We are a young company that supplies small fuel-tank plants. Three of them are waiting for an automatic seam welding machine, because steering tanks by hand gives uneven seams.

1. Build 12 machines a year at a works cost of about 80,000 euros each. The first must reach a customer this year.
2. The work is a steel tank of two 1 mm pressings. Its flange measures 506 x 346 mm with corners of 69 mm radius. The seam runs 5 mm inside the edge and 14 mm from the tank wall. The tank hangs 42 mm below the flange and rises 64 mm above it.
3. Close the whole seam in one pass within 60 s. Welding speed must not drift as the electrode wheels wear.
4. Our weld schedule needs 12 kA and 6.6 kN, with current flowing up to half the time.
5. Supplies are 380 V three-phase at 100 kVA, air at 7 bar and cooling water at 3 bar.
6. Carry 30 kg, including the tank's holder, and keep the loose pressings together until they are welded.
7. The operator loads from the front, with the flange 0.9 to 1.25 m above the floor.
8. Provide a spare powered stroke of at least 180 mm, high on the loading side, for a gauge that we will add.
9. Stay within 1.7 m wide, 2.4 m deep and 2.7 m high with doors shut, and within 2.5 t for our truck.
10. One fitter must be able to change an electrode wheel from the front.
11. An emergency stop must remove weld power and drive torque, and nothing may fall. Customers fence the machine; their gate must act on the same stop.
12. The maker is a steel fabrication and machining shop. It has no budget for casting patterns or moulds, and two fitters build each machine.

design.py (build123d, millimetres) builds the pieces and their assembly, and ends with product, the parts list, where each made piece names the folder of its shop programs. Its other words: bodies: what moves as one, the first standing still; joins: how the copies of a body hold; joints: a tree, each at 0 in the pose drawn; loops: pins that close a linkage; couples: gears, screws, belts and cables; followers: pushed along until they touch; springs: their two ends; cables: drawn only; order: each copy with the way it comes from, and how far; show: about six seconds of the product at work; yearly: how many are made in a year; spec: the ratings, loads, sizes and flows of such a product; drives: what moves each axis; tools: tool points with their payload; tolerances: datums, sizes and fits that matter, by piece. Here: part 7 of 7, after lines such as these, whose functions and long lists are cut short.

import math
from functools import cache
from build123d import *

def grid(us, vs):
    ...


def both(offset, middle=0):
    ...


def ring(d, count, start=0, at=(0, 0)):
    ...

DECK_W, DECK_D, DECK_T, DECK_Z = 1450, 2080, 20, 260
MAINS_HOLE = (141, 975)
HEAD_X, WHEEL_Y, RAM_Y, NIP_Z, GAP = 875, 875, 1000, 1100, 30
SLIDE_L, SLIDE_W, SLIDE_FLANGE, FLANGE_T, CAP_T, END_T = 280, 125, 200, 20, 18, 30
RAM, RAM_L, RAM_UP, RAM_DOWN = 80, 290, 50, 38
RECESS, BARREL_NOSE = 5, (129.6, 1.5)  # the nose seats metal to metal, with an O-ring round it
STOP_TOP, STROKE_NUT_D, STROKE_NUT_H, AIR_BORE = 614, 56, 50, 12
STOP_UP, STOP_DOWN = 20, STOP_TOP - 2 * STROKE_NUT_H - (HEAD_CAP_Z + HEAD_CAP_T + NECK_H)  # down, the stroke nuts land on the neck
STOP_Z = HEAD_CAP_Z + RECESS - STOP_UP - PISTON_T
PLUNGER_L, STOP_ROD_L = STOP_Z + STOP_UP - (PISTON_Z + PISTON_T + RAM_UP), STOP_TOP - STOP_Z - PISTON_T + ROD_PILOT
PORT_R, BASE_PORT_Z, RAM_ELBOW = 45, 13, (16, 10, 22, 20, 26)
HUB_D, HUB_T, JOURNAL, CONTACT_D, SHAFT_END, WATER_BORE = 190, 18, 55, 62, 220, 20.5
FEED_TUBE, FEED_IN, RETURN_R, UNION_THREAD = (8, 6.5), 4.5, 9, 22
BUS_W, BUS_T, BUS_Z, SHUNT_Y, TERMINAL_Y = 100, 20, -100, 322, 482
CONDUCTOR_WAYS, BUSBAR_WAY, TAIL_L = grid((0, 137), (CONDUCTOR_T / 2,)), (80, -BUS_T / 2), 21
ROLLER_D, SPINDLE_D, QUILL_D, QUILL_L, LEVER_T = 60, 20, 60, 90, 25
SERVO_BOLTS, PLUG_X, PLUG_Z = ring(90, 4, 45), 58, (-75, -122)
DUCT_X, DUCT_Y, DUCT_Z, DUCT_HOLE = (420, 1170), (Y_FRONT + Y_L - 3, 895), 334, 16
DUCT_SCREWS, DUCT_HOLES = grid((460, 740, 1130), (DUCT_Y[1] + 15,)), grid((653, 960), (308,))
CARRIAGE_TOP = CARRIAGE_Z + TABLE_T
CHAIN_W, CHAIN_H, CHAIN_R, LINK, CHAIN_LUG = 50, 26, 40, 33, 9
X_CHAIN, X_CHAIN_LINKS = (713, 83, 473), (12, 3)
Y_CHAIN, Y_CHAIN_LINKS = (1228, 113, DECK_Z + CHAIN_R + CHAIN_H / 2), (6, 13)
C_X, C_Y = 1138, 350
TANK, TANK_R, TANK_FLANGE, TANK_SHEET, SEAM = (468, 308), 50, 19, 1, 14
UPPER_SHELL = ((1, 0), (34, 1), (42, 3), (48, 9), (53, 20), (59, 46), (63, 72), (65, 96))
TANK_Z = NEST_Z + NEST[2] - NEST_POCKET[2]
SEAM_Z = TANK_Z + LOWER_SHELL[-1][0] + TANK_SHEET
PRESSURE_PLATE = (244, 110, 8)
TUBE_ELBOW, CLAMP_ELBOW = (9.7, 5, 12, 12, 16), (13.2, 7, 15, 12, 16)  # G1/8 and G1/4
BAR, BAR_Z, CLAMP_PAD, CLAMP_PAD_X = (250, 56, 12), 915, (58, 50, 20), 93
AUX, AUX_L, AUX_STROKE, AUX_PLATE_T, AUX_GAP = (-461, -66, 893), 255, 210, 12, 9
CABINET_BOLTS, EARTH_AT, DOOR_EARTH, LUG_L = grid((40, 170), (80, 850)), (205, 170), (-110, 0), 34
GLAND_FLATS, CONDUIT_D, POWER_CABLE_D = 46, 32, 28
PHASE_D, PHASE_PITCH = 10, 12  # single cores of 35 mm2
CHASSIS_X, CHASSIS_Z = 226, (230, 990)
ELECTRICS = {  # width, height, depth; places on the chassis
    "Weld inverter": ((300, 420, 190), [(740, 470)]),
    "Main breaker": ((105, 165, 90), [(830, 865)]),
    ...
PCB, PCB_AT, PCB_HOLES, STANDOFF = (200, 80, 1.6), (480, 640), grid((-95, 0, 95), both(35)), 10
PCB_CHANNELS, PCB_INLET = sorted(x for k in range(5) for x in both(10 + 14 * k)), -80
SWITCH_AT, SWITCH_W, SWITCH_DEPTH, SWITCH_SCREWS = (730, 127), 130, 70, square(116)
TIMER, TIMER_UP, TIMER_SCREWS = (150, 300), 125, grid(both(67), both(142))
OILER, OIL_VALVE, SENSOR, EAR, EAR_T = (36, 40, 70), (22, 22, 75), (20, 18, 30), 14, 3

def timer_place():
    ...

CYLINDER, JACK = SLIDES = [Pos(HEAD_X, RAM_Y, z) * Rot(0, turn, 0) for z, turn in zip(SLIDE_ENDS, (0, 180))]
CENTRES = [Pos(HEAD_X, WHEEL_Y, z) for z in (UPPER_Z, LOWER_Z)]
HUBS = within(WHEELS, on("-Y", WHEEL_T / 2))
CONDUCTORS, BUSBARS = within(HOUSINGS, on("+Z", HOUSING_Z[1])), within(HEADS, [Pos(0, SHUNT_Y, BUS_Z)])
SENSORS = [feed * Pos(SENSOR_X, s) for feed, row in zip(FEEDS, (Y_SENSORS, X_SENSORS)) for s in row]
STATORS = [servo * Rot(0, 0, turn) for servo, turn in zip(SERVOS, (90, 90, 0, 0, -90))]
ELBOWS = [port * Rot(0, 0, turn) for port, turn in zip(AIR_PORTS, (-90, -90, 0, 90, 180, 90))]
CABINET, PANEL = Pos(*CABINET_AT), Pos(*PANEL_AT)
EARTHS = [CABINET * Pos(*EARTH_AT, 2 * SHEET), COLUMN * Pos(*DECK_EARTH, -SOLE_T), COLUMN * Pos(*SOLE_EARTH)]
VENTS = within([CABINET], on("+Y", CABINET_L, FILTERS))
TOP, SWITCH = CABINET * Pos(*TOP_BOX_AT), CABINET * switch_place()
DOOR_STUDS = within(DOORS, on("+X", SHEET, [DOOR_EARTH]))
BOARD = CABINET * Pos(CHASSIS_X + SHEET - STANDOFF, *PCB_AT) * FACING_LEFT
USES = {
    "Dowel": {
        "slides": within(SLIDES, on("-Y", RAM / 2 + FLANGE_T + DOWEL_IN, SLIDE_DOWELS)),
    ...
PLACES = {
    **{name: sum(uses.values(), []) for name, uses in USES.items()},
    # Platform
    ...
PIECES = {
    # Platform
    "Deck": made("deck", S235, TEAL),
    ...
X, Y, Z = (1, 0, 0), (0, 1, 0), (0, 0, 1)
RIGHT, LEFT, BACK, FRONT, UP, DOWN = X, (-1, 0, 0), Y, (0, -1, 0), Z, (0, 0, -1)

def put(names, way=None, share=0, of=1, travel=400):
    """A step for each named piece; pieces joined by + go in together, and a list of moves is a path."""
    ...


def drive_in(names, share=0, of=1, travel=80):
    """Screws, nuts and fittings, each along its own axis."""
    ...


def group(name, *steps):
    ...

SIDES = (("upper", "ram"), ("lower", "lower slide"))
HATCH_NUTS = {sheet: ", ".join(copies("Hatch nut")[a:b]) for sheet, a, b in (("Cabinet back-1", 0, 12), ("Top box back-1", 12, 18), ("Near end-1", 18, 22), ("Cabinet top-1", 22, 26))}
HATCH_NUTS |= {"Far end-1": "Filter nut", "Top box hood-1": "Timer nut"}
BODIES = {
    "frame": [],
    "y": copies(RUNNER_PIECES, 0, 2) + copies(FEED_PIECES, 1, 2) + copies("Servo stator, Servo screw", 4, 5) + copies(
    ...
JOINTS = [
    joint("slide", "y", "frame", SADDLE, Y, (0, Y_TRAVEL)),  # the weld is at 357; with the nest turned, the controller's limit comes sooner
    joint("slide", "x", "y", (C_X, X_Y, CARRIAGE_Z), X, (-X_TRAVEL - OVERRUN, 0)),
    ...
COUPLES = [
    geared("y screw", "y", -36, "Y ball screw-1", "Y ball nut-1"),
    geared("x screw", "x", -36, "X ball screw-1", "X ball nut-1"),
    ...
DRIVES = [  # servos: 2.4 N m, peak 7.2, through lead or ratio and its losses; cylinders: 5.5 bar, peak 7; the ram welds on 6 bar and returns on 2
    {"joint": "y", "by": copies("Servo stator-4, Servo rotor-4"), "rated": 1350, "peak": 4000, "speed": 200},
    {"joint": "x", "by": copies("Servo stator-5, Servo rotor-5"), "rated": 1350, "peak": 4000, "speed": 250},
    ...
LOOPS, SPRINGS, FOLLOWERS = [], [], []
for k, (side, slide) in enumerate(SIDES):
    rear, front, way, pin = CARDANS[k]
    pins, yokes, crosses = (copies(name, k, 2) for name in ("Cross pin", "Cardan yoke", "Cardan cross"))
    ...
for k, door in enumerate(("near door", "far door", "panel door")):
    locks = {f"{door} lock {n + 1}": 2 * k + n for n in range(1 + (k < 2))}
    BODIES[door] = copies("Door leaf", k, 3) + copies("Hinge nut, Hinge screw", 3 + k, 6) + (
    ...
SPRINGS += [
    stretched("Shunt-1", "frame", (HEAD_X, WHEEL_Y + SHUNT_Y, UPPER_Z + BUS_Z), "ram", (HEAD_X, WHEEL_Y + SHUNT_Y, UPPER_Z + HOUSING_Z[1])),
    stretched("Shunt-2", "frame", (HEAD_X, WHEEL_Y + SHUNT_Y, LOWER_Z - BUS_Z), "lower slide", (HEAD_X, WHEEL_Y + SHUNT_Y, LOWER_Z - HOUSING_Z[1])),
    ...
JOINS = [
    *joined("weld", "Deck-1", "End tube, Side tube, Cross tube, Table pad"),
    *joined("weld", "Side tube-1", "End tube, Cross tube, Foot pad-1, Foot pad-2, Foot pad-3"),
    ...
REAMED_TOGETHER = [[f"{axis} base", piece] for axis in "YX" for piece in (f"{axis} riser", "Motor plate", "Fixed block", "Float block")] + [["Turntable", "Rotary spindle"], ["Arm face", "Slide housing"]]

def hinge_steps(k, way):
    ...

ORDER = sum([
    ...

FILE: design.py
    group(
        "rotary", put("Hypoid case + Hypoid wheel + Hypoid pinion"), put("Dowel in fixture", DOWN, 0, 4), put("C gearbox + C gearbox carrier + C gearbox sun", FRONT),
        *(put(f"C gearbox screw-{a} + C gearbox screw-{b}", [[0, -25, 0], [x, 0, 0]]) for a, b, x in ((1, 4, 200), (2, 3, -200))),
        put("Servo stator + Servo rotor", FRONT, 2, 5), drive_in("Servo screw", 2, 5), put("Bearing seat, Table bearing outer + Table bearing inner", UP),
        drive_in("Outer ring screw"), put("Seal cover, Table seal", UP), drive_in("Seal cover screw"),
        put("@spindle", UP), drive_in("Turntable screw"), put("Air union body + Air union rotor", DOWN),
    ),
    put("@rotary", UP), drive_in("Hypoid bolt"),
    group("lift box", put("Box floor"), put("Box front, Box side", UP), put("Dowel in fixture", DOWN, 2, 4), put("Dowel in fixture", UP, 3, 4)), put("@lift box", UP), drive_in("Box screw"),
    group(
        "lift", put("Guide plate"), put("Lift cylinder + Lift piston", DOWN), drive_in("Guide plate screw", 0, 2),
        put("Ball bush", UP), drive_in("Bush screw, Tube elbow-1, Tube elbow-2"), put("Rod nut", UP),
    ),
    put("@lift", UP), drive_in("Guide plate screw", 1, 2),
    group(
        "nest", put("Lift plate"), put("Guide post, Floating joint", DOWN), drive_in("Post screw", 0, 2),
        put("Joint screw, Nest insulator, Nest", UP), drive_in("Bolt sleeve, Sleeve washer", 2, 3), drive_in("Nest bolt"),
    ),
    put("@nest", UP), put("Stop collar", DOWN, travel=40), drive_in("Post screw", 1, 2, 40),
    # Top clamp and auxiliary slide
    group(
        "clamp frame", put("Post foot"), put("Clamp post, Clamp arm, Clamp seat", UP), put("Brace, Knee, Aux shelf, Aux lug", FRONT),
        put("Arm cap-1", RIGHT), put("Arm cap-2", LEFT),
    ),
    put("@clamp frame", LEFT), drive_in("Post bolt, Hose grommet"), put("Table valve, Lift valve", FRONT), drive_in("Valve screw"),
    group("clamp cylinder", put("Clamp plate"), put("Clamp cylinder + Clamp cylinder head + Clamp cylinder end + Clamp piston", UP), drive_in("Clamp cylinder screw")),
    put("@clamp cylinder", UP), drive_in("Clamp plate screw"),
    group("swivel", put("Swivel hub"), put("Swivel bearing outer + Swivel bearing inner", UP)),
    group("clamp bar", put("Clamp bar"), put("Centring pin", UP)),
    put("@swivel, Swivel nut-1, Swivel nut-2, @clamp bar", DOWN, travel=100), drive_in("Bar screw"), put("Clamp pad", DOWN, travel=100), drive_in("Pad screw"),
    group(
        "aux", put("Aux front"), put("Aux bush, Aux cylinder + Aux piston", LEFT), drive_in("Aux screw", 0, 2),
        put("Aux guide rod, Pusher, Pusher screw, Guide rod screw", RIGHT),
    ),
    put("@aux", FRONT), drive_in("Aux screw", 1, 2), drive_in("Clamp elbow, Tube elbow-3, Tube elbow-4"),
    # Cabinet
    group("gland plate", put("Gland plate"), drive_in("Gland-1, Gland-2, Gland nut-1, Gland nut-2")),
    group("lower hatch", put("Lower hatch"), drive_in("Gland-3, Gland-4, Gland nut-3, Gland nut-4")),
    *(group(sheet[:-2].lower(), put(sheet), drive_in(nuts, travel=20)) for sheet, nuts in HATCH_NUTS.items()),
    group("chassis", put("Chassis"), put("Standoff", RIGHT), drive_in("Chassis nut, Inverter nut")),
    group("door frame", put("Door frame"), put("Door stop", RIGHT), drive_in("Hinge nut", 0, 3)),
    group(
        "cabinet", put("@cabinet back"), put("@chassis, Cabinet floor, @door frame", LEFT), put("@near end", FRONT), put("@far end", BACK),
        put("@cabinet top, @top box back, Top box end, @top box hood", UP), put("Top grommet", [[0, 0, 100], [200, 0, 0]]),
        put(", ".join(ELECTRICS) + ", Valve board", LEFT), drive_in("Inverter screw, Chassis screw, PCB screw"),
        put("Weld timer", tuple(timer_place().z_axis.direction)), put("Filter fan, Outlet filter", BACK), drive_in("Timer screw, Filter screw"),
    ),
    put("@cabinet, Deck grommet", UP), drive_in("Cabinet bolt"), put("Earth lock washer, Earth lug, Earth screw", [[0, 0, 120], [-300, 0, 0]]),
    *(group(
        f"door {k + 1}", put("Cabinet door", None, k, 2), drive_in("Hinge nut", 3 + k, 6), put("Door stud, Door lock + Lock barrel", LEFT, k, 2),
        drive_in("Lock nut, Door lock washer, Door earth lug, Door earth nut", k, 2),
    ) + put(f"@door {k + 1}", LEFT) + hinge_steps(k, LEFT) for k in (0, 1)),
    put("Lock tongue-1 + Lock tongue-4, Tongue screw-1 + Tongue screw-4", [[20, 0, 0], [0, 0, 40], [400, 0, 0]]),
    put("Lock tongue-2 + Lock tongue-3, Tongue screw-2 + Tongue screw-3", [[20, 0, 0], [0, 0, 20], [150, 0, 0], [0, 0, 150], [300, 0, 0]]),
    put("Upper hatch, @lower hatch, Top hatch", RIGHT, travel=100), put("@gland plate", FRONT), put("Main switch + Switch handle", tuple(SWITCH.z_axis.direction)), drive_in("Hatch screw"),
    # Operator box, and the work
    group(
        "panel door", put("Panel door"), drive_in("Hinge nut", 5, 6), put("Panel door end-1", DOWN), put("Panel door end-2", UP),
        put("Handle case + Handle", RIGHT), drive_in("Handle screw, Lock tongue-5, Tongue screw-5"),
    ),
    group(
        "panel", put("Panel shell"), put("Keeper", RIGHT), drive_in("Panel nut"), drive_in("Hinge nut", 2, 6), put("Panel end-1", DOWN), put("Panel end-2", UP),
        drive_in("Touch screen, Screen screw, Stop button, Selector, Button nut, Gland-5, Gland nut-5"),
        put("@panel door", [[0, 14, 0], [400, 0, 0]]), hinge_steps(2, BACK),
    ),
    put("@panel", RIGHT), drive_in("Panel bolt"),
    group("tank", put("Lower shell"), put("Upper shell", UP)), group("pressure plate", put("Pressure plate"), put("Pressure facing", DOWN)),
    put("@tank, @pressure plate", [[0, 0, 40], [0, -600, 0]]),
], [])


def cable(d, finish, *way, bend=4):
    """way: corners, each on the body last named. They are rounded to bend diameters, as far as the legs allow."""
    body, bodies, corners = "frame", [], []
    for item in way:
        if isinstance(item, str):
            body = item
        else:
            bodies.append(body)
            corners.append(Vector(item))
    legs = [b - a for a, b in zip(corners, corners[1:])]
    backs = [0, *(bend * d * math.tan(math.radians(a.get_angle(b)) / 2) for a, b in zip(legs, legs[1:])), 0]
    shares = [leg.length / max(a + b, leg.length) for leg, a, b in zip(legs, backs, backs[1:])]
    through = []
    for k, leg in enumerate(legs):
        for n, sign in ((k, 1), (k + 1, -1)):
            point = corners[n] + leg.normalized() * sign * backs[n] * min(shares[max(n - 1, 0):n + 1])
            if not through or (point - through[-1][1]).length > 0.5:
                through.append([bodies[n], point, leg.normalized()])
    return {"d": d, "finish": finish, "through": through}


def lane(way, offset):
    """A way beside the given one, which starts level; the offset is to the right and up."""
    corners = [Vector(p) for p in way if not isinstance(p, str)]
    runs = [(b - a).normalized() for a, b in zip(corners, corners[1:])]
    shift, moved = runs[0].cross(Vector(Z)) * offset[0] + Vector(Z) * offset[1], []
    for corner, a, b in zip(corners, runs[:1] + runs, runs + runs[-1:]):
        shift -= a * shift.dot(a + b) / a.dot(a + b)
        moved.append(corner + shift)
    return [p if isinstance(p, str) else moved.pop(0) for p in way]


def out_of(frame, at, way, length):
    """The last leg of a cable, into a plug or port that looks along way."""
    return [(frame * Pos(Vector(at) + Vector(way) * run)).position for run in (length, 0)]


def plug(motor, n, length=26):
    return out_of(STATORS[motor], (-PLUG_X, 0, PLUG_Z[n]), LEFT, length)


def spout(n, length):
    return out_of(ELBOWS[n], (-TUBE_ELBOW[4], 0, TUBE_ELBOW[3] - 1), LEFT, length)


def terminal(name, side, along, depth, length, copy=0):
    """From the top (side 1) or bottom (-1) of a unit in the cabinet, so far from the chassis."""
    size, places = ELECTRICS[name]
    y, z = places[copy]
    return out_of(CABINET, (CHASSIS_X - depth, y + along, z + side * size[1] / 2), (0, 0, side), length)[::-1]


def to_gland(start, way):
    """Straight down the cabinet, then along its floor to a gland."""
    return [start[0], (start[0].X, start[0].Y, way[0].Z + 130), *way]


def link(d, first, second):
    return cable(d, LEAD, *first, *second[::-1])


LEAD, CONDUIT, AIR, HOSE = "black rubber", "#7c8286 plastic", "#1479e0 plastic", "#0b3f96 plastic"
GREEN_YELLOW, OIL = "#9ab52a plastic", "#d9d2b0 plastic"
PHASES = (0, *both(PHASE_PITCH))
CORES = [(0, 0), *ring(18, 8)]  # nine leads of 6 fill 45 % of a conduit's bore of 27

# Cable ways
TABLE_GLAND, COLUMN_GLAND = [(191, 1170, 365), (191, 1074, 365)], [(225, 1765, 335), (318, 1765, 335)]
TABLE_CONDUIT = [(191, 1035, 365), (191, 855, 277), (470, 855, 277)]
COLUMN_CONDUIT = [(430, 1765, 335), (590, 1598, 335), (690, 1598, 335)]
Y_MOTOR_CONDUIT = [(566, 805, 270), (566, 130, 270), (554, 8, 270), (672, 8, 270), (700, 52, 321), (770, 72, 331)]
BEHIND_Y = [(Y_CHAIN[0], 855, 277), (Y_CHAIN[0], 700, 277)]
X_WRAP = [(1330, 250, 388), (1330, 150, 388), (1225, X_CHAIN[1], 400), (1160, X_CHAIN[1], 428), (865, X_CHAIN[1], 433)]
LIFT_WRAP, CARRIAGE_WRAP = [(1086, 304, 776), (1092, 304, 822)], [(1250, 91, 513), (1255, 110, 570), (1250, 185, 539)]


def through_y_chain(u, v):
    x, y, z = Y_CHAIN
    r = CHAIN_R + v
    return [(x + u, y + 500, z - r), "y", (x + u, y + 3 - r, z - r), (x + u, y + 3 - r, z + r), (x + u, y + 245 - u, z + r)]


def through_x_chain(u, v=0):
    x, y, z = X_CHAIN
    r = CHAIN_R + v
    return [(x + 140, y + u, z - r), "x", (x + 3 - r, y + u, z - r), (x + 3 - r, y + u, z + r)]


def to_y_stage(start, core):
    return to_gland(start, lane(TABLE_GLAND[:1] + TABLE_CONDUIT, CORES[core]))


def to_x_stage(start, core, u, v):
    return to_gland(start, lane(TABLE_GLAND[:1] + TABLE_CONDUIT[:-1] + BEHIND_Y, CORES[core])) + through_y_chain(u, v)


def to_carriage(core, u):
    return [(1330, 365, 375), *lane(X_WRAP, ring(11, 4)[core])[1:-1], *through_x_chain(u)]


def to_column(start, core):
    return to_gland(start, lane(COLUMN_GLAND[:1] + COLUMN_CONDUIT, CORES[core]))


def through_column(start, core, y):
    return [*to_column(start, core), (1000, y, 335), (1072, y, 335)]


def drive(motor, n):
    return terminal("Servo drive", -1, 20 * n - 10, 130, 40, motor)


def strip(side, along, length=40):
    return terminal("Terminal strip", side, along, 32, length)


def board_terminal(x, side, length):
    return out_of(BOARD, (x, side * (PCB[1] / 2 - 4), 4), (0, side, 0), length)[::-1]


def lug(frame):
    return out_of(frame, (0, -LUG_L, 5), FRONT, 36)


def oil_line(n):
    """From the metering cock through the duct and the Y chain."""
    x, u = 649 + 8 * n, -1 - 4.5 * n
    return [(x, 136, 308), (x, 872 - 8 * n, 308), (Y_CHAIN[0] + u, 872 - 8 * n, 297), (Y_CHAIN[0] + u, 700, 277), *through_y_chain(u, -4)]


def sensor(n, length):
    return out_of(SENSORS[n], (0, 0, SENSOR[2]), UP, length)


def up_the_post(n, *onward):
    """From the post's lower hole up its inside."""
    u, v = ring(16, 6)[n]
    return [(710 + u, 280, 672 + v), (710 + u, 355 - v, 672 + v), *((x + u, y - v, z + v * k) for x, y, z, k in onward)]


def to_aux(n):
    return up_the_post(n, (710, 355, 1376, -1))


def to_clamp(n):
    u, v = ring(16, 6)[n]
    return up_the_post(n) + [(710 + u, 355 - v, 1505 - u), (1023 - v, 355 - v, 1505 - u), (1023 - v, 285, 1505 - u)]


def head_hoses(k):
    """From a head's union through its conductor, twice, and on to its busbar."""
    slide = SIDES[k][1]
    tails = sorted(USES["Hose tail"]["conductors"][4 * k:4 * k + 4], key=lambda tail: (round(tail.position.X), tail.position.Y))
    front_left, rear_left, front_right, rear_right = (out_of(tail, (0, 0, TAIL_L), UP, 42) for tail in tails)
    return [
        cable(12, LEAD, slide, *union_port(k, LEFT)[::-1], *front_left, bend=3.5),
        cable(12, LEAD, slide, *front_right[::-1], *rear_right, bend=3.5),
        cable(12, LEAD, slide, *rear_left[::-1], rear_left[0] + Vector(10, 190, 0), "frame", *busbar_port(k, LEFT), bend=3.5),
    ]


def union_port(k, way):
    return out_of(CENTRES[k], (32 * way[0], SHAFT_END + 35, 0), way, 90)


def busbar_port(k, way):
    return out_of(Pos((BUSBARS[k] * Pos(0, *BUSBAR_WAY)).position), Vector(way) * (BUS_W / 2 + TAIL_L), way, 55)


def switch_terminal(side, length):
    return out_of(SWITCH, (0, side * (SWITCH_W / 2 - 15), 20 - SWITCH_DEPTH), (0, side, 0), length)


# Supply rails
#   380 V 3~, 137 A at 50 % duty with the weld inverter capped at 90 kVA, as hot as 97 A steady: mains cable 3 x 35 + 16, lockable main switch 160 A, then three cores H07V2-K 35 to breaker 125 A, contactor and weld inverter;
#     a breaker of 16 A after the contactor feeds the five servo drives (2.6 A, 9 A peak each), and one of 4 A before it the 24 V supply
#   500 V 1 kHz, 200 A at 50 %: weld inverter, primary cable 2 x 50 + 25, transformer; 8 V 12 kA from there by busbars, shunts, heads and shoes to the wheels
#   24 V, 10 A: power supply, terminal strip; it feeds PLC, safety relay, valve board, timer, screen, fan, valves (1.5 A) and sensors
#   earth: the mains' earth core to the strip; a wire each to cabinet and platform, doors and column; a core in each motor lead and the primary cable; bare seats under the hatch screws
# Drivers and inputs
#   upper wheel, lower wheel, C, Y and X motor: servo drives 1 to 5, each by a power lead (4 x 0.75) and an encoder lead; none carries weight, so none has a brake
#   ram, stroke stop, clamp, aux and lift, two coils each: valve board channels 1 to 10, by the ram and table leads
#   water valve: a PLC output, by the water lead; it stays open after a stop
#   dump valve: safety relay, by the ram lead
#   park, home and far-end sensors, reed, pressure and flow switches, selectors: PLC inputs, by the Y, X, table, ram, water and selector leads
#   stop button: safety relay, by the stop lead; the relay drops the contactor, the drives' torque, the dump valve and the valve board's supply, so the valves centre
#     and every cylinder stands where it is; the user's fence or light curtain goes to the same relay
#   ram switches: the table and lift move in only with the wheels wide open, and current flows only with them shut
#   transformer thermostat: weld inverter's inhibit, by the thermostat lead
CABLES = [
    # Mains and the inside of the cabinet
    cable(POWER_CABLE_D, CONDUIT, (*MAINS_HOLE, 20), (*MAINS_HOLE, 365), (141, 1640, 365), (110, 1660, 700), (130, 1660, 1200), *switch_terminal(-1, 120), bend=3.3),
    *(cable(PHASE_D, LEAD, *lane([*switch_terminal(1, 65)[::-1], *terminal("Main breaker", 1, 15, 49, 50)[::-1]], (n, 0)), bend=5) for n in PHASES),
    *(link(PHASE_D, terminal("Main breaker", -1, 0, 45 + n, 62), terminal("Contactor", -1, 30, 45 + n, 60)) for n in PHASES),
    *(link(PHASE_D, terminal("Contactor", -1, -25, 90 + n, 30), terminal("Weld inverter", 1, -85, 90 + n, 30)) for n in PHASES),
    link(8, terminal("Contactor", 1, -30, 45, 45), terminal("Drive breaker", 1, 0, 45, 85)),
    link(8, terminal("Drive breaker", -1, 10, 45, 72), terminal("Servo drive", -1, 15, 45, 32, 4)),
    *(link(6, terminal("Servo drive", 1, -15, depth, 30, k + 1), terminal("Servo drive", 1, 15, depth, 30, k)) for k in range(4) for depth in (60, 110)),
    link(6, terminal("Main breaker", -1, 35, 15, 45), terminal("Control breaker", -1, 0, 15, 82)),
    cable(6, LEAD, *terminal("Control breaker", 1, 0, 20, 75), (244, 1352.5, 1245), (244, 1352.5, 1020), *terminal("Power supply", 1, -15, 20, 25)[::-1]),
    link(5, terminal("Motion PLC", 1, -40, 50, 25), terminal("Servo drive", -1, 0, 50, 25)),
    link(5, terminal("Safety relay", 1, 10, 50, 25), terminal("Servo drive", -1, -23, 50, 25, 3)),
    link(5, terminal("Safety relay", 1, 0, 80, 30), terminal("Contactor", -1, -50, 60, 60)),
    *(link(6, terminal(name, -1, 0, 32, 40), strip(1, along)) for name, along in (("Motion PLC", -125), ("Power supply", -8), ("Safety relay", 57))),
    *(link(4, board_terminal(x, -1, 40), strip(1, 145 - 0.6 * x)) for x in (PCB_INLET, *PCB_CHANNELS)),
    *(link(3, board_terminal(x, 1, 66 - x / 4), terminal("Motion PLC", 1, 30 + x / 2, 25, 58 - x / 4)) for x in PCB_CHANNELS),
    link(6, terminal("Weld inverter", -1, -100, 32, 30), strip(-1, 190, 105)),
    cable(6, LEAD, *terminal("Weld inverter", 1, -135, 110, 440), (238, 1585, 1480), (238, 1585, 1548), *out_of(TOP * timer_place(), (15 - TIMER[0] / 2, 0, -35), LEFT, 20)),
    cable(4, LEAD, *strip(-1, 155, 120), (232, 1900, 475), *out_of(VENTS[0], (40, -40, -85), DOWN, 40)),
    # Earth wires
    cable(6, GREEN_YELLOW, *terminal("Main breaker", -1, -40, 70, 55), (194, 1675, 987), (194, 1675, 720), *strip(1, 80, 75)[::-1]),
    cable(6, GREEN_YELLOW, *strip(-1, -190, 200), *lug(EARTHS[0])),

    cable(6, GREEN_YELLOW, *lug(EARTHS[1])[::-1], (700, 1790, 290), *lug(EARTHS[2])),
    cable(6, GREEN_YELLOW, *strip(-1, -175, 75), (70, 1175, 520), (66, 1183, 640), "near door", *lug(DOOR_STUDS[0])),
    cable(6, GREEN_YELLOW, *strip(-1, 170, 135), (66, 1560, 460), (66, 1975, 460), (66, 1986, 640), "far door", *lug(DOOR_STUDS[1])),
    # Conduits and wraps
    cable(CONDUIT_D, CONDUIT, TABLE_GLAND[1], *TABLE_CONDUIT, bend=3.1),
    cable(CONDUIT_D, CONDUIT, (1110, 855, 277), *BEHIND_Y, bend=3.1),
    cable(CONDUIT_D, LEAD, COLUMN_GLAND[1], *COLUMN_CONDUIT),
    cable(15, CONDUIT, *Y_MOTOR_CONDUIT, bend=3.3),
    *(cable(15, CONDUIT, (x, DUCT_Y[0] - 20, z), (x, DUCT_Y[0] + 20, z)) for x, z in DUCT_HOLES),
    cable(22, CONDUIT, "y", *X_WRAP),
    cable(10, CONDUIT, "x", (1251, 95, 525), *CARRIAGE_WRAP[1:], (1215, 185, 539), bend=3.1),
    cable(12, CONDUIT, "c", *LIFT_WRAP),
    # Transformer, wheel motors, valves and operator box
    cable(POWER_CABLE_D, LEAD, terminal("Weld inverter", -1, -135, 120, 0)[0], (144, 1705, 335), (420, 1705, 335), (590, 1548, 335), (905, 1548, 335), (905, 1965, 335), (905, 1965, 1115), (905, 1880, 1115), bend=3.5),
    *(cable(6, LEAD, *to_column(drive(k, n), 2 * k + n), (748 - 12 * k, 1590 + 14 * n, 335), Vector(73 - 12 * k, 0, 0) + plug(k, n, 40)[0], *plug(k, n, 40)) for k, n in grid((0, 1), (0, 1))),
    cable(6, LEAD, *to_column(strip(-1, 60), 4), (850, 1598, 370), (860, 1930, 400), (860, 1930, 1085), (860, 1880, 1085)),  # thermostat
    cable(6, LEAD, *through_column(strip(-1, 80), 5, 1622), (1052, 1622, 700), (1052, 1622, 1752), (1048, 1490, 1752), (1026, 1390, 1795), (1026, 1262, 1800), (950, 1250, 1800), (950, 1209, 1800)),  # ram
    cable(6, LEAD, *through_column(strip(-1, 100), 6, 1550), (1072, 1550, 466)),  # water
    cable(6, LEAD, *through_column(strip(-1, 120), 7, 1610), (1072, 1610, 1397), (1189, 1520, 1397), (1189, 1330, 1397), (1213, 1250, 1488), (1213, 1185, 1488)),  # screen and selectors
    cable(6, LEAD, *through_column(strip(-1, 140), 8, 1598), (1072, 1598, 1388), (1189, 1510, 1388), (1189, 1330, 1388), (1213, 1250, 1232), (1213, 1190, 1232)),  # stop
    *(cable(4, LEAD, (x, 1185, 1450), (x, 1225, 1450), (x, 1225, 1232), (x, 1190, 1232)) for x in (1165, 1261)),
    cable(4, LEAD, (968, 1209, 1790), (968, 1235, 1790), (982, 1270, 1782), (982, 1295, 1782)),  # pressure switch
    cable(4, LEAD, (932, 1209, 1775), (932, 1296, 1775)),  # dump valve
    *(cable(3, LEAD, *out_of(switch, (9, 0, 0), RIGHT, 14)[::-1], (815, 1120, switch.position.Z), (860, 1192 + 5 * n, 1756), (920, 1192 + 5 * n, 1756)) for n, switch in enumerate(PLACES["Ram switch"])),
    # Y, X and C motors and the sensors
    *(cable(6, LEAD, *to_y_stage(drive(3, n), n), (569.5 - 7 * n, 855, 270), *lane(Y_MOTOR_CONDUIT, (7 * n - 3.5, 0))[1:], *plug(3, n, 16), bend=8) for n in (0, 1)),
    *(cable(6, LEAD, *to_x_stage(drive(4, n), 2 + n, 14 - 8 * n, 3), (1290 + 15 * n, 350 + 8 * n, 330), (1280, 255, 315 - 40 * n), *plug(4, n, 95 + 40 * n), bend=6.5) for n in (0, 1)),
    *(cable(6, LEAD, *to_x_stage(drive(2, n), 4 + n, -2 - 8 * n, 3), *to_carriage(n, -14 + 8 * n), (1160 + 25 * n, 74 + 8 * n, 513), (1160 + 25 * n, 30 - 12 * n, 480 - 10 * n),
            (1070 - 12 * n, 30 - 12 * n, 480 - 10 * n), *plug(2, n, 40 + 12 * n), bend=6.2) for n in (0, 1)),
    cable(5, LEAD, *to_y_stage(strip(-1, -160), 6), (560, 875, 268), (880, 880, 268), (960, 870, 308), (960, 790, 308), (960, 765, 345), *sensor(2, 25)),
    cable(5, LEAD, *to_x_stage(strip(-1, -140), 7, 14, -4), (1300, 344, 380), (1300, 320, 400), (1300, 320, 484), (1240, 326, 484), *sensor(3, 24), bend=6.5),
    *(link(4, sensor(n, 16)[::-1], sensor(n + 1, 16)[::-1]) if n < 3 else cable(4, LEAD, "y", *sensor(n, 16)[::-1], *sensor(n + 1, 16)) for n in (0, 1, 3, 4)),
    # Table lead, and the reed switches
    cable(6, CONDUIT, *to_x_stage(strip(-1, -120), 8, 5, -4), *to_carriage(2, 3), *CARRIAGE_WRAP, (1040, 185, 539), (973, 170, 556), (973, 210, 556), bend=5.8),
    cable(6, LEAD, "x", (965, 240, 618), (940, 240, 618), (930, 238, 595), (911, 238, 595), bend=3.3),
    cable(7, CONDUIT, "x", (964, 222, 548), (930, 190, 540), (800, 190, 540), (740, 240, 600), *to_aux(4), (706, 280, 1383), (800, 270, 1370), (860, 284, 1370), (860, 284, 1402), bend=3.4),
    cable(4, LEAD, "x", (863, 238, 548), (790, 230, 548), *to_clamp(5), (1060, 300, 1580), (1080, 342, 1612), (1107, 342, 1612), bend=6),
    cable(3, LEAD, "x", (1110, 342, 1635), (1110, 342, 1890)),
    cable(4, LEAD, "x", (982, 262, 552), (1114, 262, 541), (1114, 310, 541)),
    cable(4, LEAD, "c", (1138, 355, 600), (1138, 355, 708), (1112, 304, 712), *LIFT_WRAP, (1112, 304, 850), (1112, 320, 850)),
    # Air: receiver, dump valve, regulator, ram cylinder, table valves and their cylinders
    cable(14, AIR, (905, 2150, 10), (905, 2150, 400), (905, 2040, 700), (905, 2040, 1872), (905, 1960, 1872)),
    cable(12, AIR, (905, 1420, 1872), (905, 1365, 1872), (865, 1315, 1850), (865, 1315, 1765), (913, 1315, 1765), bend=3.3),
    cable(10, AIR, (993, 1295, 1760), (993, 1270, 1760), (965, 1240, 1756), (965, 1215, 1756)),
    cable(14, AIR, "stroke stop", *out_of(PLACES["Brass elbow"][0], (-26, 0, 19), LEFT, 90)[::-1], "frame", (1008, 1130, 2110), (935, 1152, 1970), (935, 1152, 1821), bend=10),
    cable(14, HOSE, (766, 1000, 2003), (766, 1000, 1920), (784, 1060, 1775), (800, 1170, 1775), (921, 1170, 1775)),
    cable(10, HOSE, *out_of(PLACES["Check throttle"][0], (-26, 0, 19), LEFT, 30)[::-1], (1018, 1110, 1760), (1018, 1170, 1775), (979, 1170, 1775), bend=3.5),
    cable(4, AIR, *out_of(PLACES["Check throttle"][0], (0, -18, 24), FRONT, 44)[::-1], (999, 1145, 1795), (978.5, 1145, 1795)),  # pilot
    cable(8, AIR, (1013, 1315, 1765), (1060, 1315, 1765), (1060, 1470, 1765), (1052, 1470, 1650), (1052, 1470, 720), (1065, 1400, 610), (1008, 1170, 640), (1008, 1170, 580), (1070, 1380, 570),
          (1130, 1380, 265), (1186, 900, 265), (1186, 120, 265), (1186, 35, 318), (1268, 35, 318), (1268, 120, 265), (1290, 740, 265), (1216, 740, 277),
          *through_y_chain(-12, -4), *to_carriage(3, 13), (1235, 101, 513), (1245, 108, 572), (1236, 168, 540), (1060, 165, 540), (1030, 228, 580), (981, 228, 580), bend=4.3),
    cable(8, AIR, "x", (964, 250, 550), (913, 250, 550)),
    *(cable(6, AIR, "x", (875.5, 228 + 20 * n, 619), (875.5, 228 + 20 * n, 690 + 10 * n), (770, 235 + 12 * n, 690 + 10 * n), (715 - 8 * n, 235, 650 + 10 * n), *to_clamp(n), *way, bend=4.5)
      for n, way in enumerate(([(1095, 335, 1680), *spout(2, 120)], [(1070, 275, 1560), *spout(3, 45)]))),
    *(cable(6, AIR, "x", (900.5, 228 + 20 * n, 619), (900.5, 228 + 20 * n, 710 + 8 * n), (780, 235 + 12 * n, 712 + 8 * n), (700 - 8 * n, 235, 668 - 10 * n), *to_aux(2 + n), *way, bend=4)
      for n, way in enumerate(([(706, 284, 1369), (800, 284, 1385), *spout(4, 40)], [(702, 290, 1376), (720, 255, 1335), (694, 215, 1345), *spout(5, 50)]))),
    *(cable(6, AIR, "x", (981, 240 + 12 * n, 612), (1030, 240 + 12 * n, 608), (1118 - 8 * n, 240 + 12 * n, 550), (1118 - 8 * n, 310, 550), bend=3.4) for n in (0, 1)),
    *(cable(6, AIR, "c", (1134 + 8 * n, 348, 600), (1134 + 8 * n, 348, 722), *way, bend=3.4)
      for n, way in enumerate(([(1195, 372, 722), (1195, 365, 810), (1195, 298, 810), (1125, 298, 810), (1088.5, 296, 848), spout(0, 0)[1]],
                               [(1185, 340, 722), (1185, 338, 796), (1183, 295, 796), (1175, 292, 748), (1135, 292, 726), (1088.5, 292, 762), spout(1, 0)[1]]))),
    # Oil: pump, metering cock, ball nuts
    cable(4, OIL, (690, 140, 308), (690, 122, 308), (664, 122, 308)),
    cable(4, OIL, *oil_line(0), (1227, 400, 360), (1190, 400, 380), (1190, 250, 381), (980, 250, 381), (980, 339, 331), (906, 339, 331)),
    cable(4, OIL, *oil_line(1), (1330, 365, 375), *X_WRAP[1:-1], *through_x_chain(8, -6), (1150, 96, 507), (1150, 200, 506), (1101, 196, 472), (1101, 224, 472)),
    # Water: three circuits side by side, through each wheel with its conductor and busbar, and through the transformer
    cable(12, LEAD, (1068, 1537, 614), (1068, 1537, 1455), (1068, 1300, 1455), "ram", (1078, 1130, 1440), (1085, 1130, 1270), (907, 1130, 1270), bend=8),
    cable(12, LEAD, (1068, 1562, 614), (1068, 1562, 680), (1080, 1380, 680), (1080, 1180, 780), "lower slide", *union_port(1, RIGHT), bend=5),
    *head_hoses(0), *head_hoses(1),
    *(cable(12, LEAD, *busbar_port(k, RIGHT)[::-1], (1045 - 20 * k, 1350, 900), (1085, 1380 - 20 * k, 600 - 25 * k), (1068, 1480, 600 - 25 * k), (1068, 1526.5, 600 - 25 * k)) for k in (0, 1)),
    *(cable(10, HOSE, (1068, y, 466), (1068, y, 355), (960 + n, y, 355), (960 + n, 1940, 420), (960 + n, 1940, 1020), (960 + n, 1840, 1020), bend=3.3) for y, n in ((1532, 14), (1568, 0))),
    *(cable(14, HOSE, (1065, 1574, z), (1065, 1590, z), (1110 + n, 1680, z), (1110 + n, 1800, 268), (1110 + n, 2150, 268), (1110 + n, 2150, 10)) for z, n in ((510, 0), (570, 20))),
]


def weld_cycle():
    """Clamp, go in over the lower wheel, weld once round the flange, come back and unwind."""
    radius = TANK_R + SEAM
    a, b = TANK[0] / 2 - TANK_R, TANK[1] / 2 - TANK_R
    drop = NIP_Z - (CARRIAGE_TOP + SEAM_Z - TANK_SHEET)
    grip = SEAM_Z + UPPER_SHELL[-1][0] + 4 + PRESSURE_PLATE[2] - (BAR_Z - CLAMP_PAD[2])

    shut, wide = {"stroke stop": -STOP_DOWN, "ram": 2 * TANK_SHEET - GAP}, {"stroke stop": STOP_UP, "ram": RAM_UP}

    def pose(corner, angle, run):
        centre, turn = Vector(*corner).rotate(Axis.Z, angle), math.degrees(2 * run / ROLLER_D)
        return {"x": HEAD_X - C_X - centre.X, "y": WHEEL_Y - C_Y - centre.Y - radius, "c": angle, "pad": angle, "upper drive": -turn, "lower drive": turn, **shut}

    start = pose((0, b), 0, 0)
    meet = RAM_UP - STOP_UP  # from here the ram lifts the stop
    show = [{"move": {"ram": meet}, "seconds": 0.2}, {"move": {"clamp": grip, **wide}, "seconds": 0.6}, {"move": {"x": start["x"], "y": start["y"], **wide}, "seconds": 0.9},
            {"move": {"lift": drop, "clamp": grip + drop, **wide}, "seconds": 0.3}, {"move": shut, "seconds": 0.4}]
    run, last = 0, (0, b)
    for k, corner in enumerate([(a, b), (a, -b), (-a, -b), (-a, b), (0, b)]):
        run += math.dist(last, corner)
        show.append({"move": pose(corner, 90 * k, run), "seconds": round(math.dist(last, corner) / 600, 2), "steady": True})
        for step in range(1, 10 if k < 4 else 0):
            run += radius * math.radians(10)
            show.append({"move": pose(corner, 90 * k + 10 * step, run), "seconds": 0.06, "steady": True})
        last = corner
    return show + [{"move": {"ram": meet - STOP_DOWN}, "seconds": 0.1}, {"move": wide, "seconds": 0.3}, {"move": {"lift": 0, "clamp": grip, **wide}, "seconds": 0.3},
                   {"move": {"x": 0, "y": 0, **wide}, "seconds": 0.7}, {"move": {"c": 0, "pad": 0, **wide}, "seconds": 0.8}, {"move": {"clamp": 0, **wide}, "seconds": 0.4},
                   {"move": {"aux": AUX_STROKE, **wide}, "seconds": 0.3}, {"move": {"aux": 0, **wide}, "seconds": 0.3}]


product = {
    "name": "Automatic seam welder with X-Y table",
    "yearly": 12,
    "pieces": PIECES,
    "bodies": BODIES,
    "joins": JOINS,
    "joints": JOINTS,
    "loops": LOOPS,
    "couples": COUPLES,
    "followers": FOLLOWERS,
    "springs": SPRINGS,
    "drives": DRIVES,
    "tools": [{"on": "Nest-1", "at": (C_X, C_Y, CARRIAGE_TOP + TANK_Z), "payload_kg": 30}],
    "cables": CABLES,
    "order": ORDER,
    "show": weld_cycle(),
    "tolerances": {"together": REAMED_TOGETHER},
    "spec": {
        "grams": 1900000,
        "size": [DECK_W, DECK_D, 2385], "volts": 380, "watts": 100000,
        "loads": [{"on": "Wheel-2", "newtons": 6600, "way": DOWN, "at": (HEAD_X, WHEEL_Y, NIP_Z)}, {"in": "Lower barrel-1", "bar": 7}, {"in": "Upper barrel-1", "bar": 7}],
        "flows": [
            {"of": "air", "bar": 7, "in": (CYLINDER * Pos(0, 0, STOP_TOP - 25)).position, "out": (CYLINDER * Pos(0, 0, STOP_Z - PLUNGER_L + 20)).position, "bore": 8},
            {"of": "air", "bar": 7, "in": (CYLINDER * Pos(SLIDE_FLANGE / 2 - 15, 0, BASE_PORT_Z)).position, "out": (CYLINDER * Pos(PORT_R, 0, END_T - RECESS - 2)).position, "bore": 8},
            {"of": "water", "bar": 3, "in": (HUBS[0] * Pos(0, 0, -2 * HUB_T)).position, "out": (HUBS[0] * Pos(0, -RETURN_R, 2 - HUB_T)).position, "bore": 3.5},
        ],
    },
}
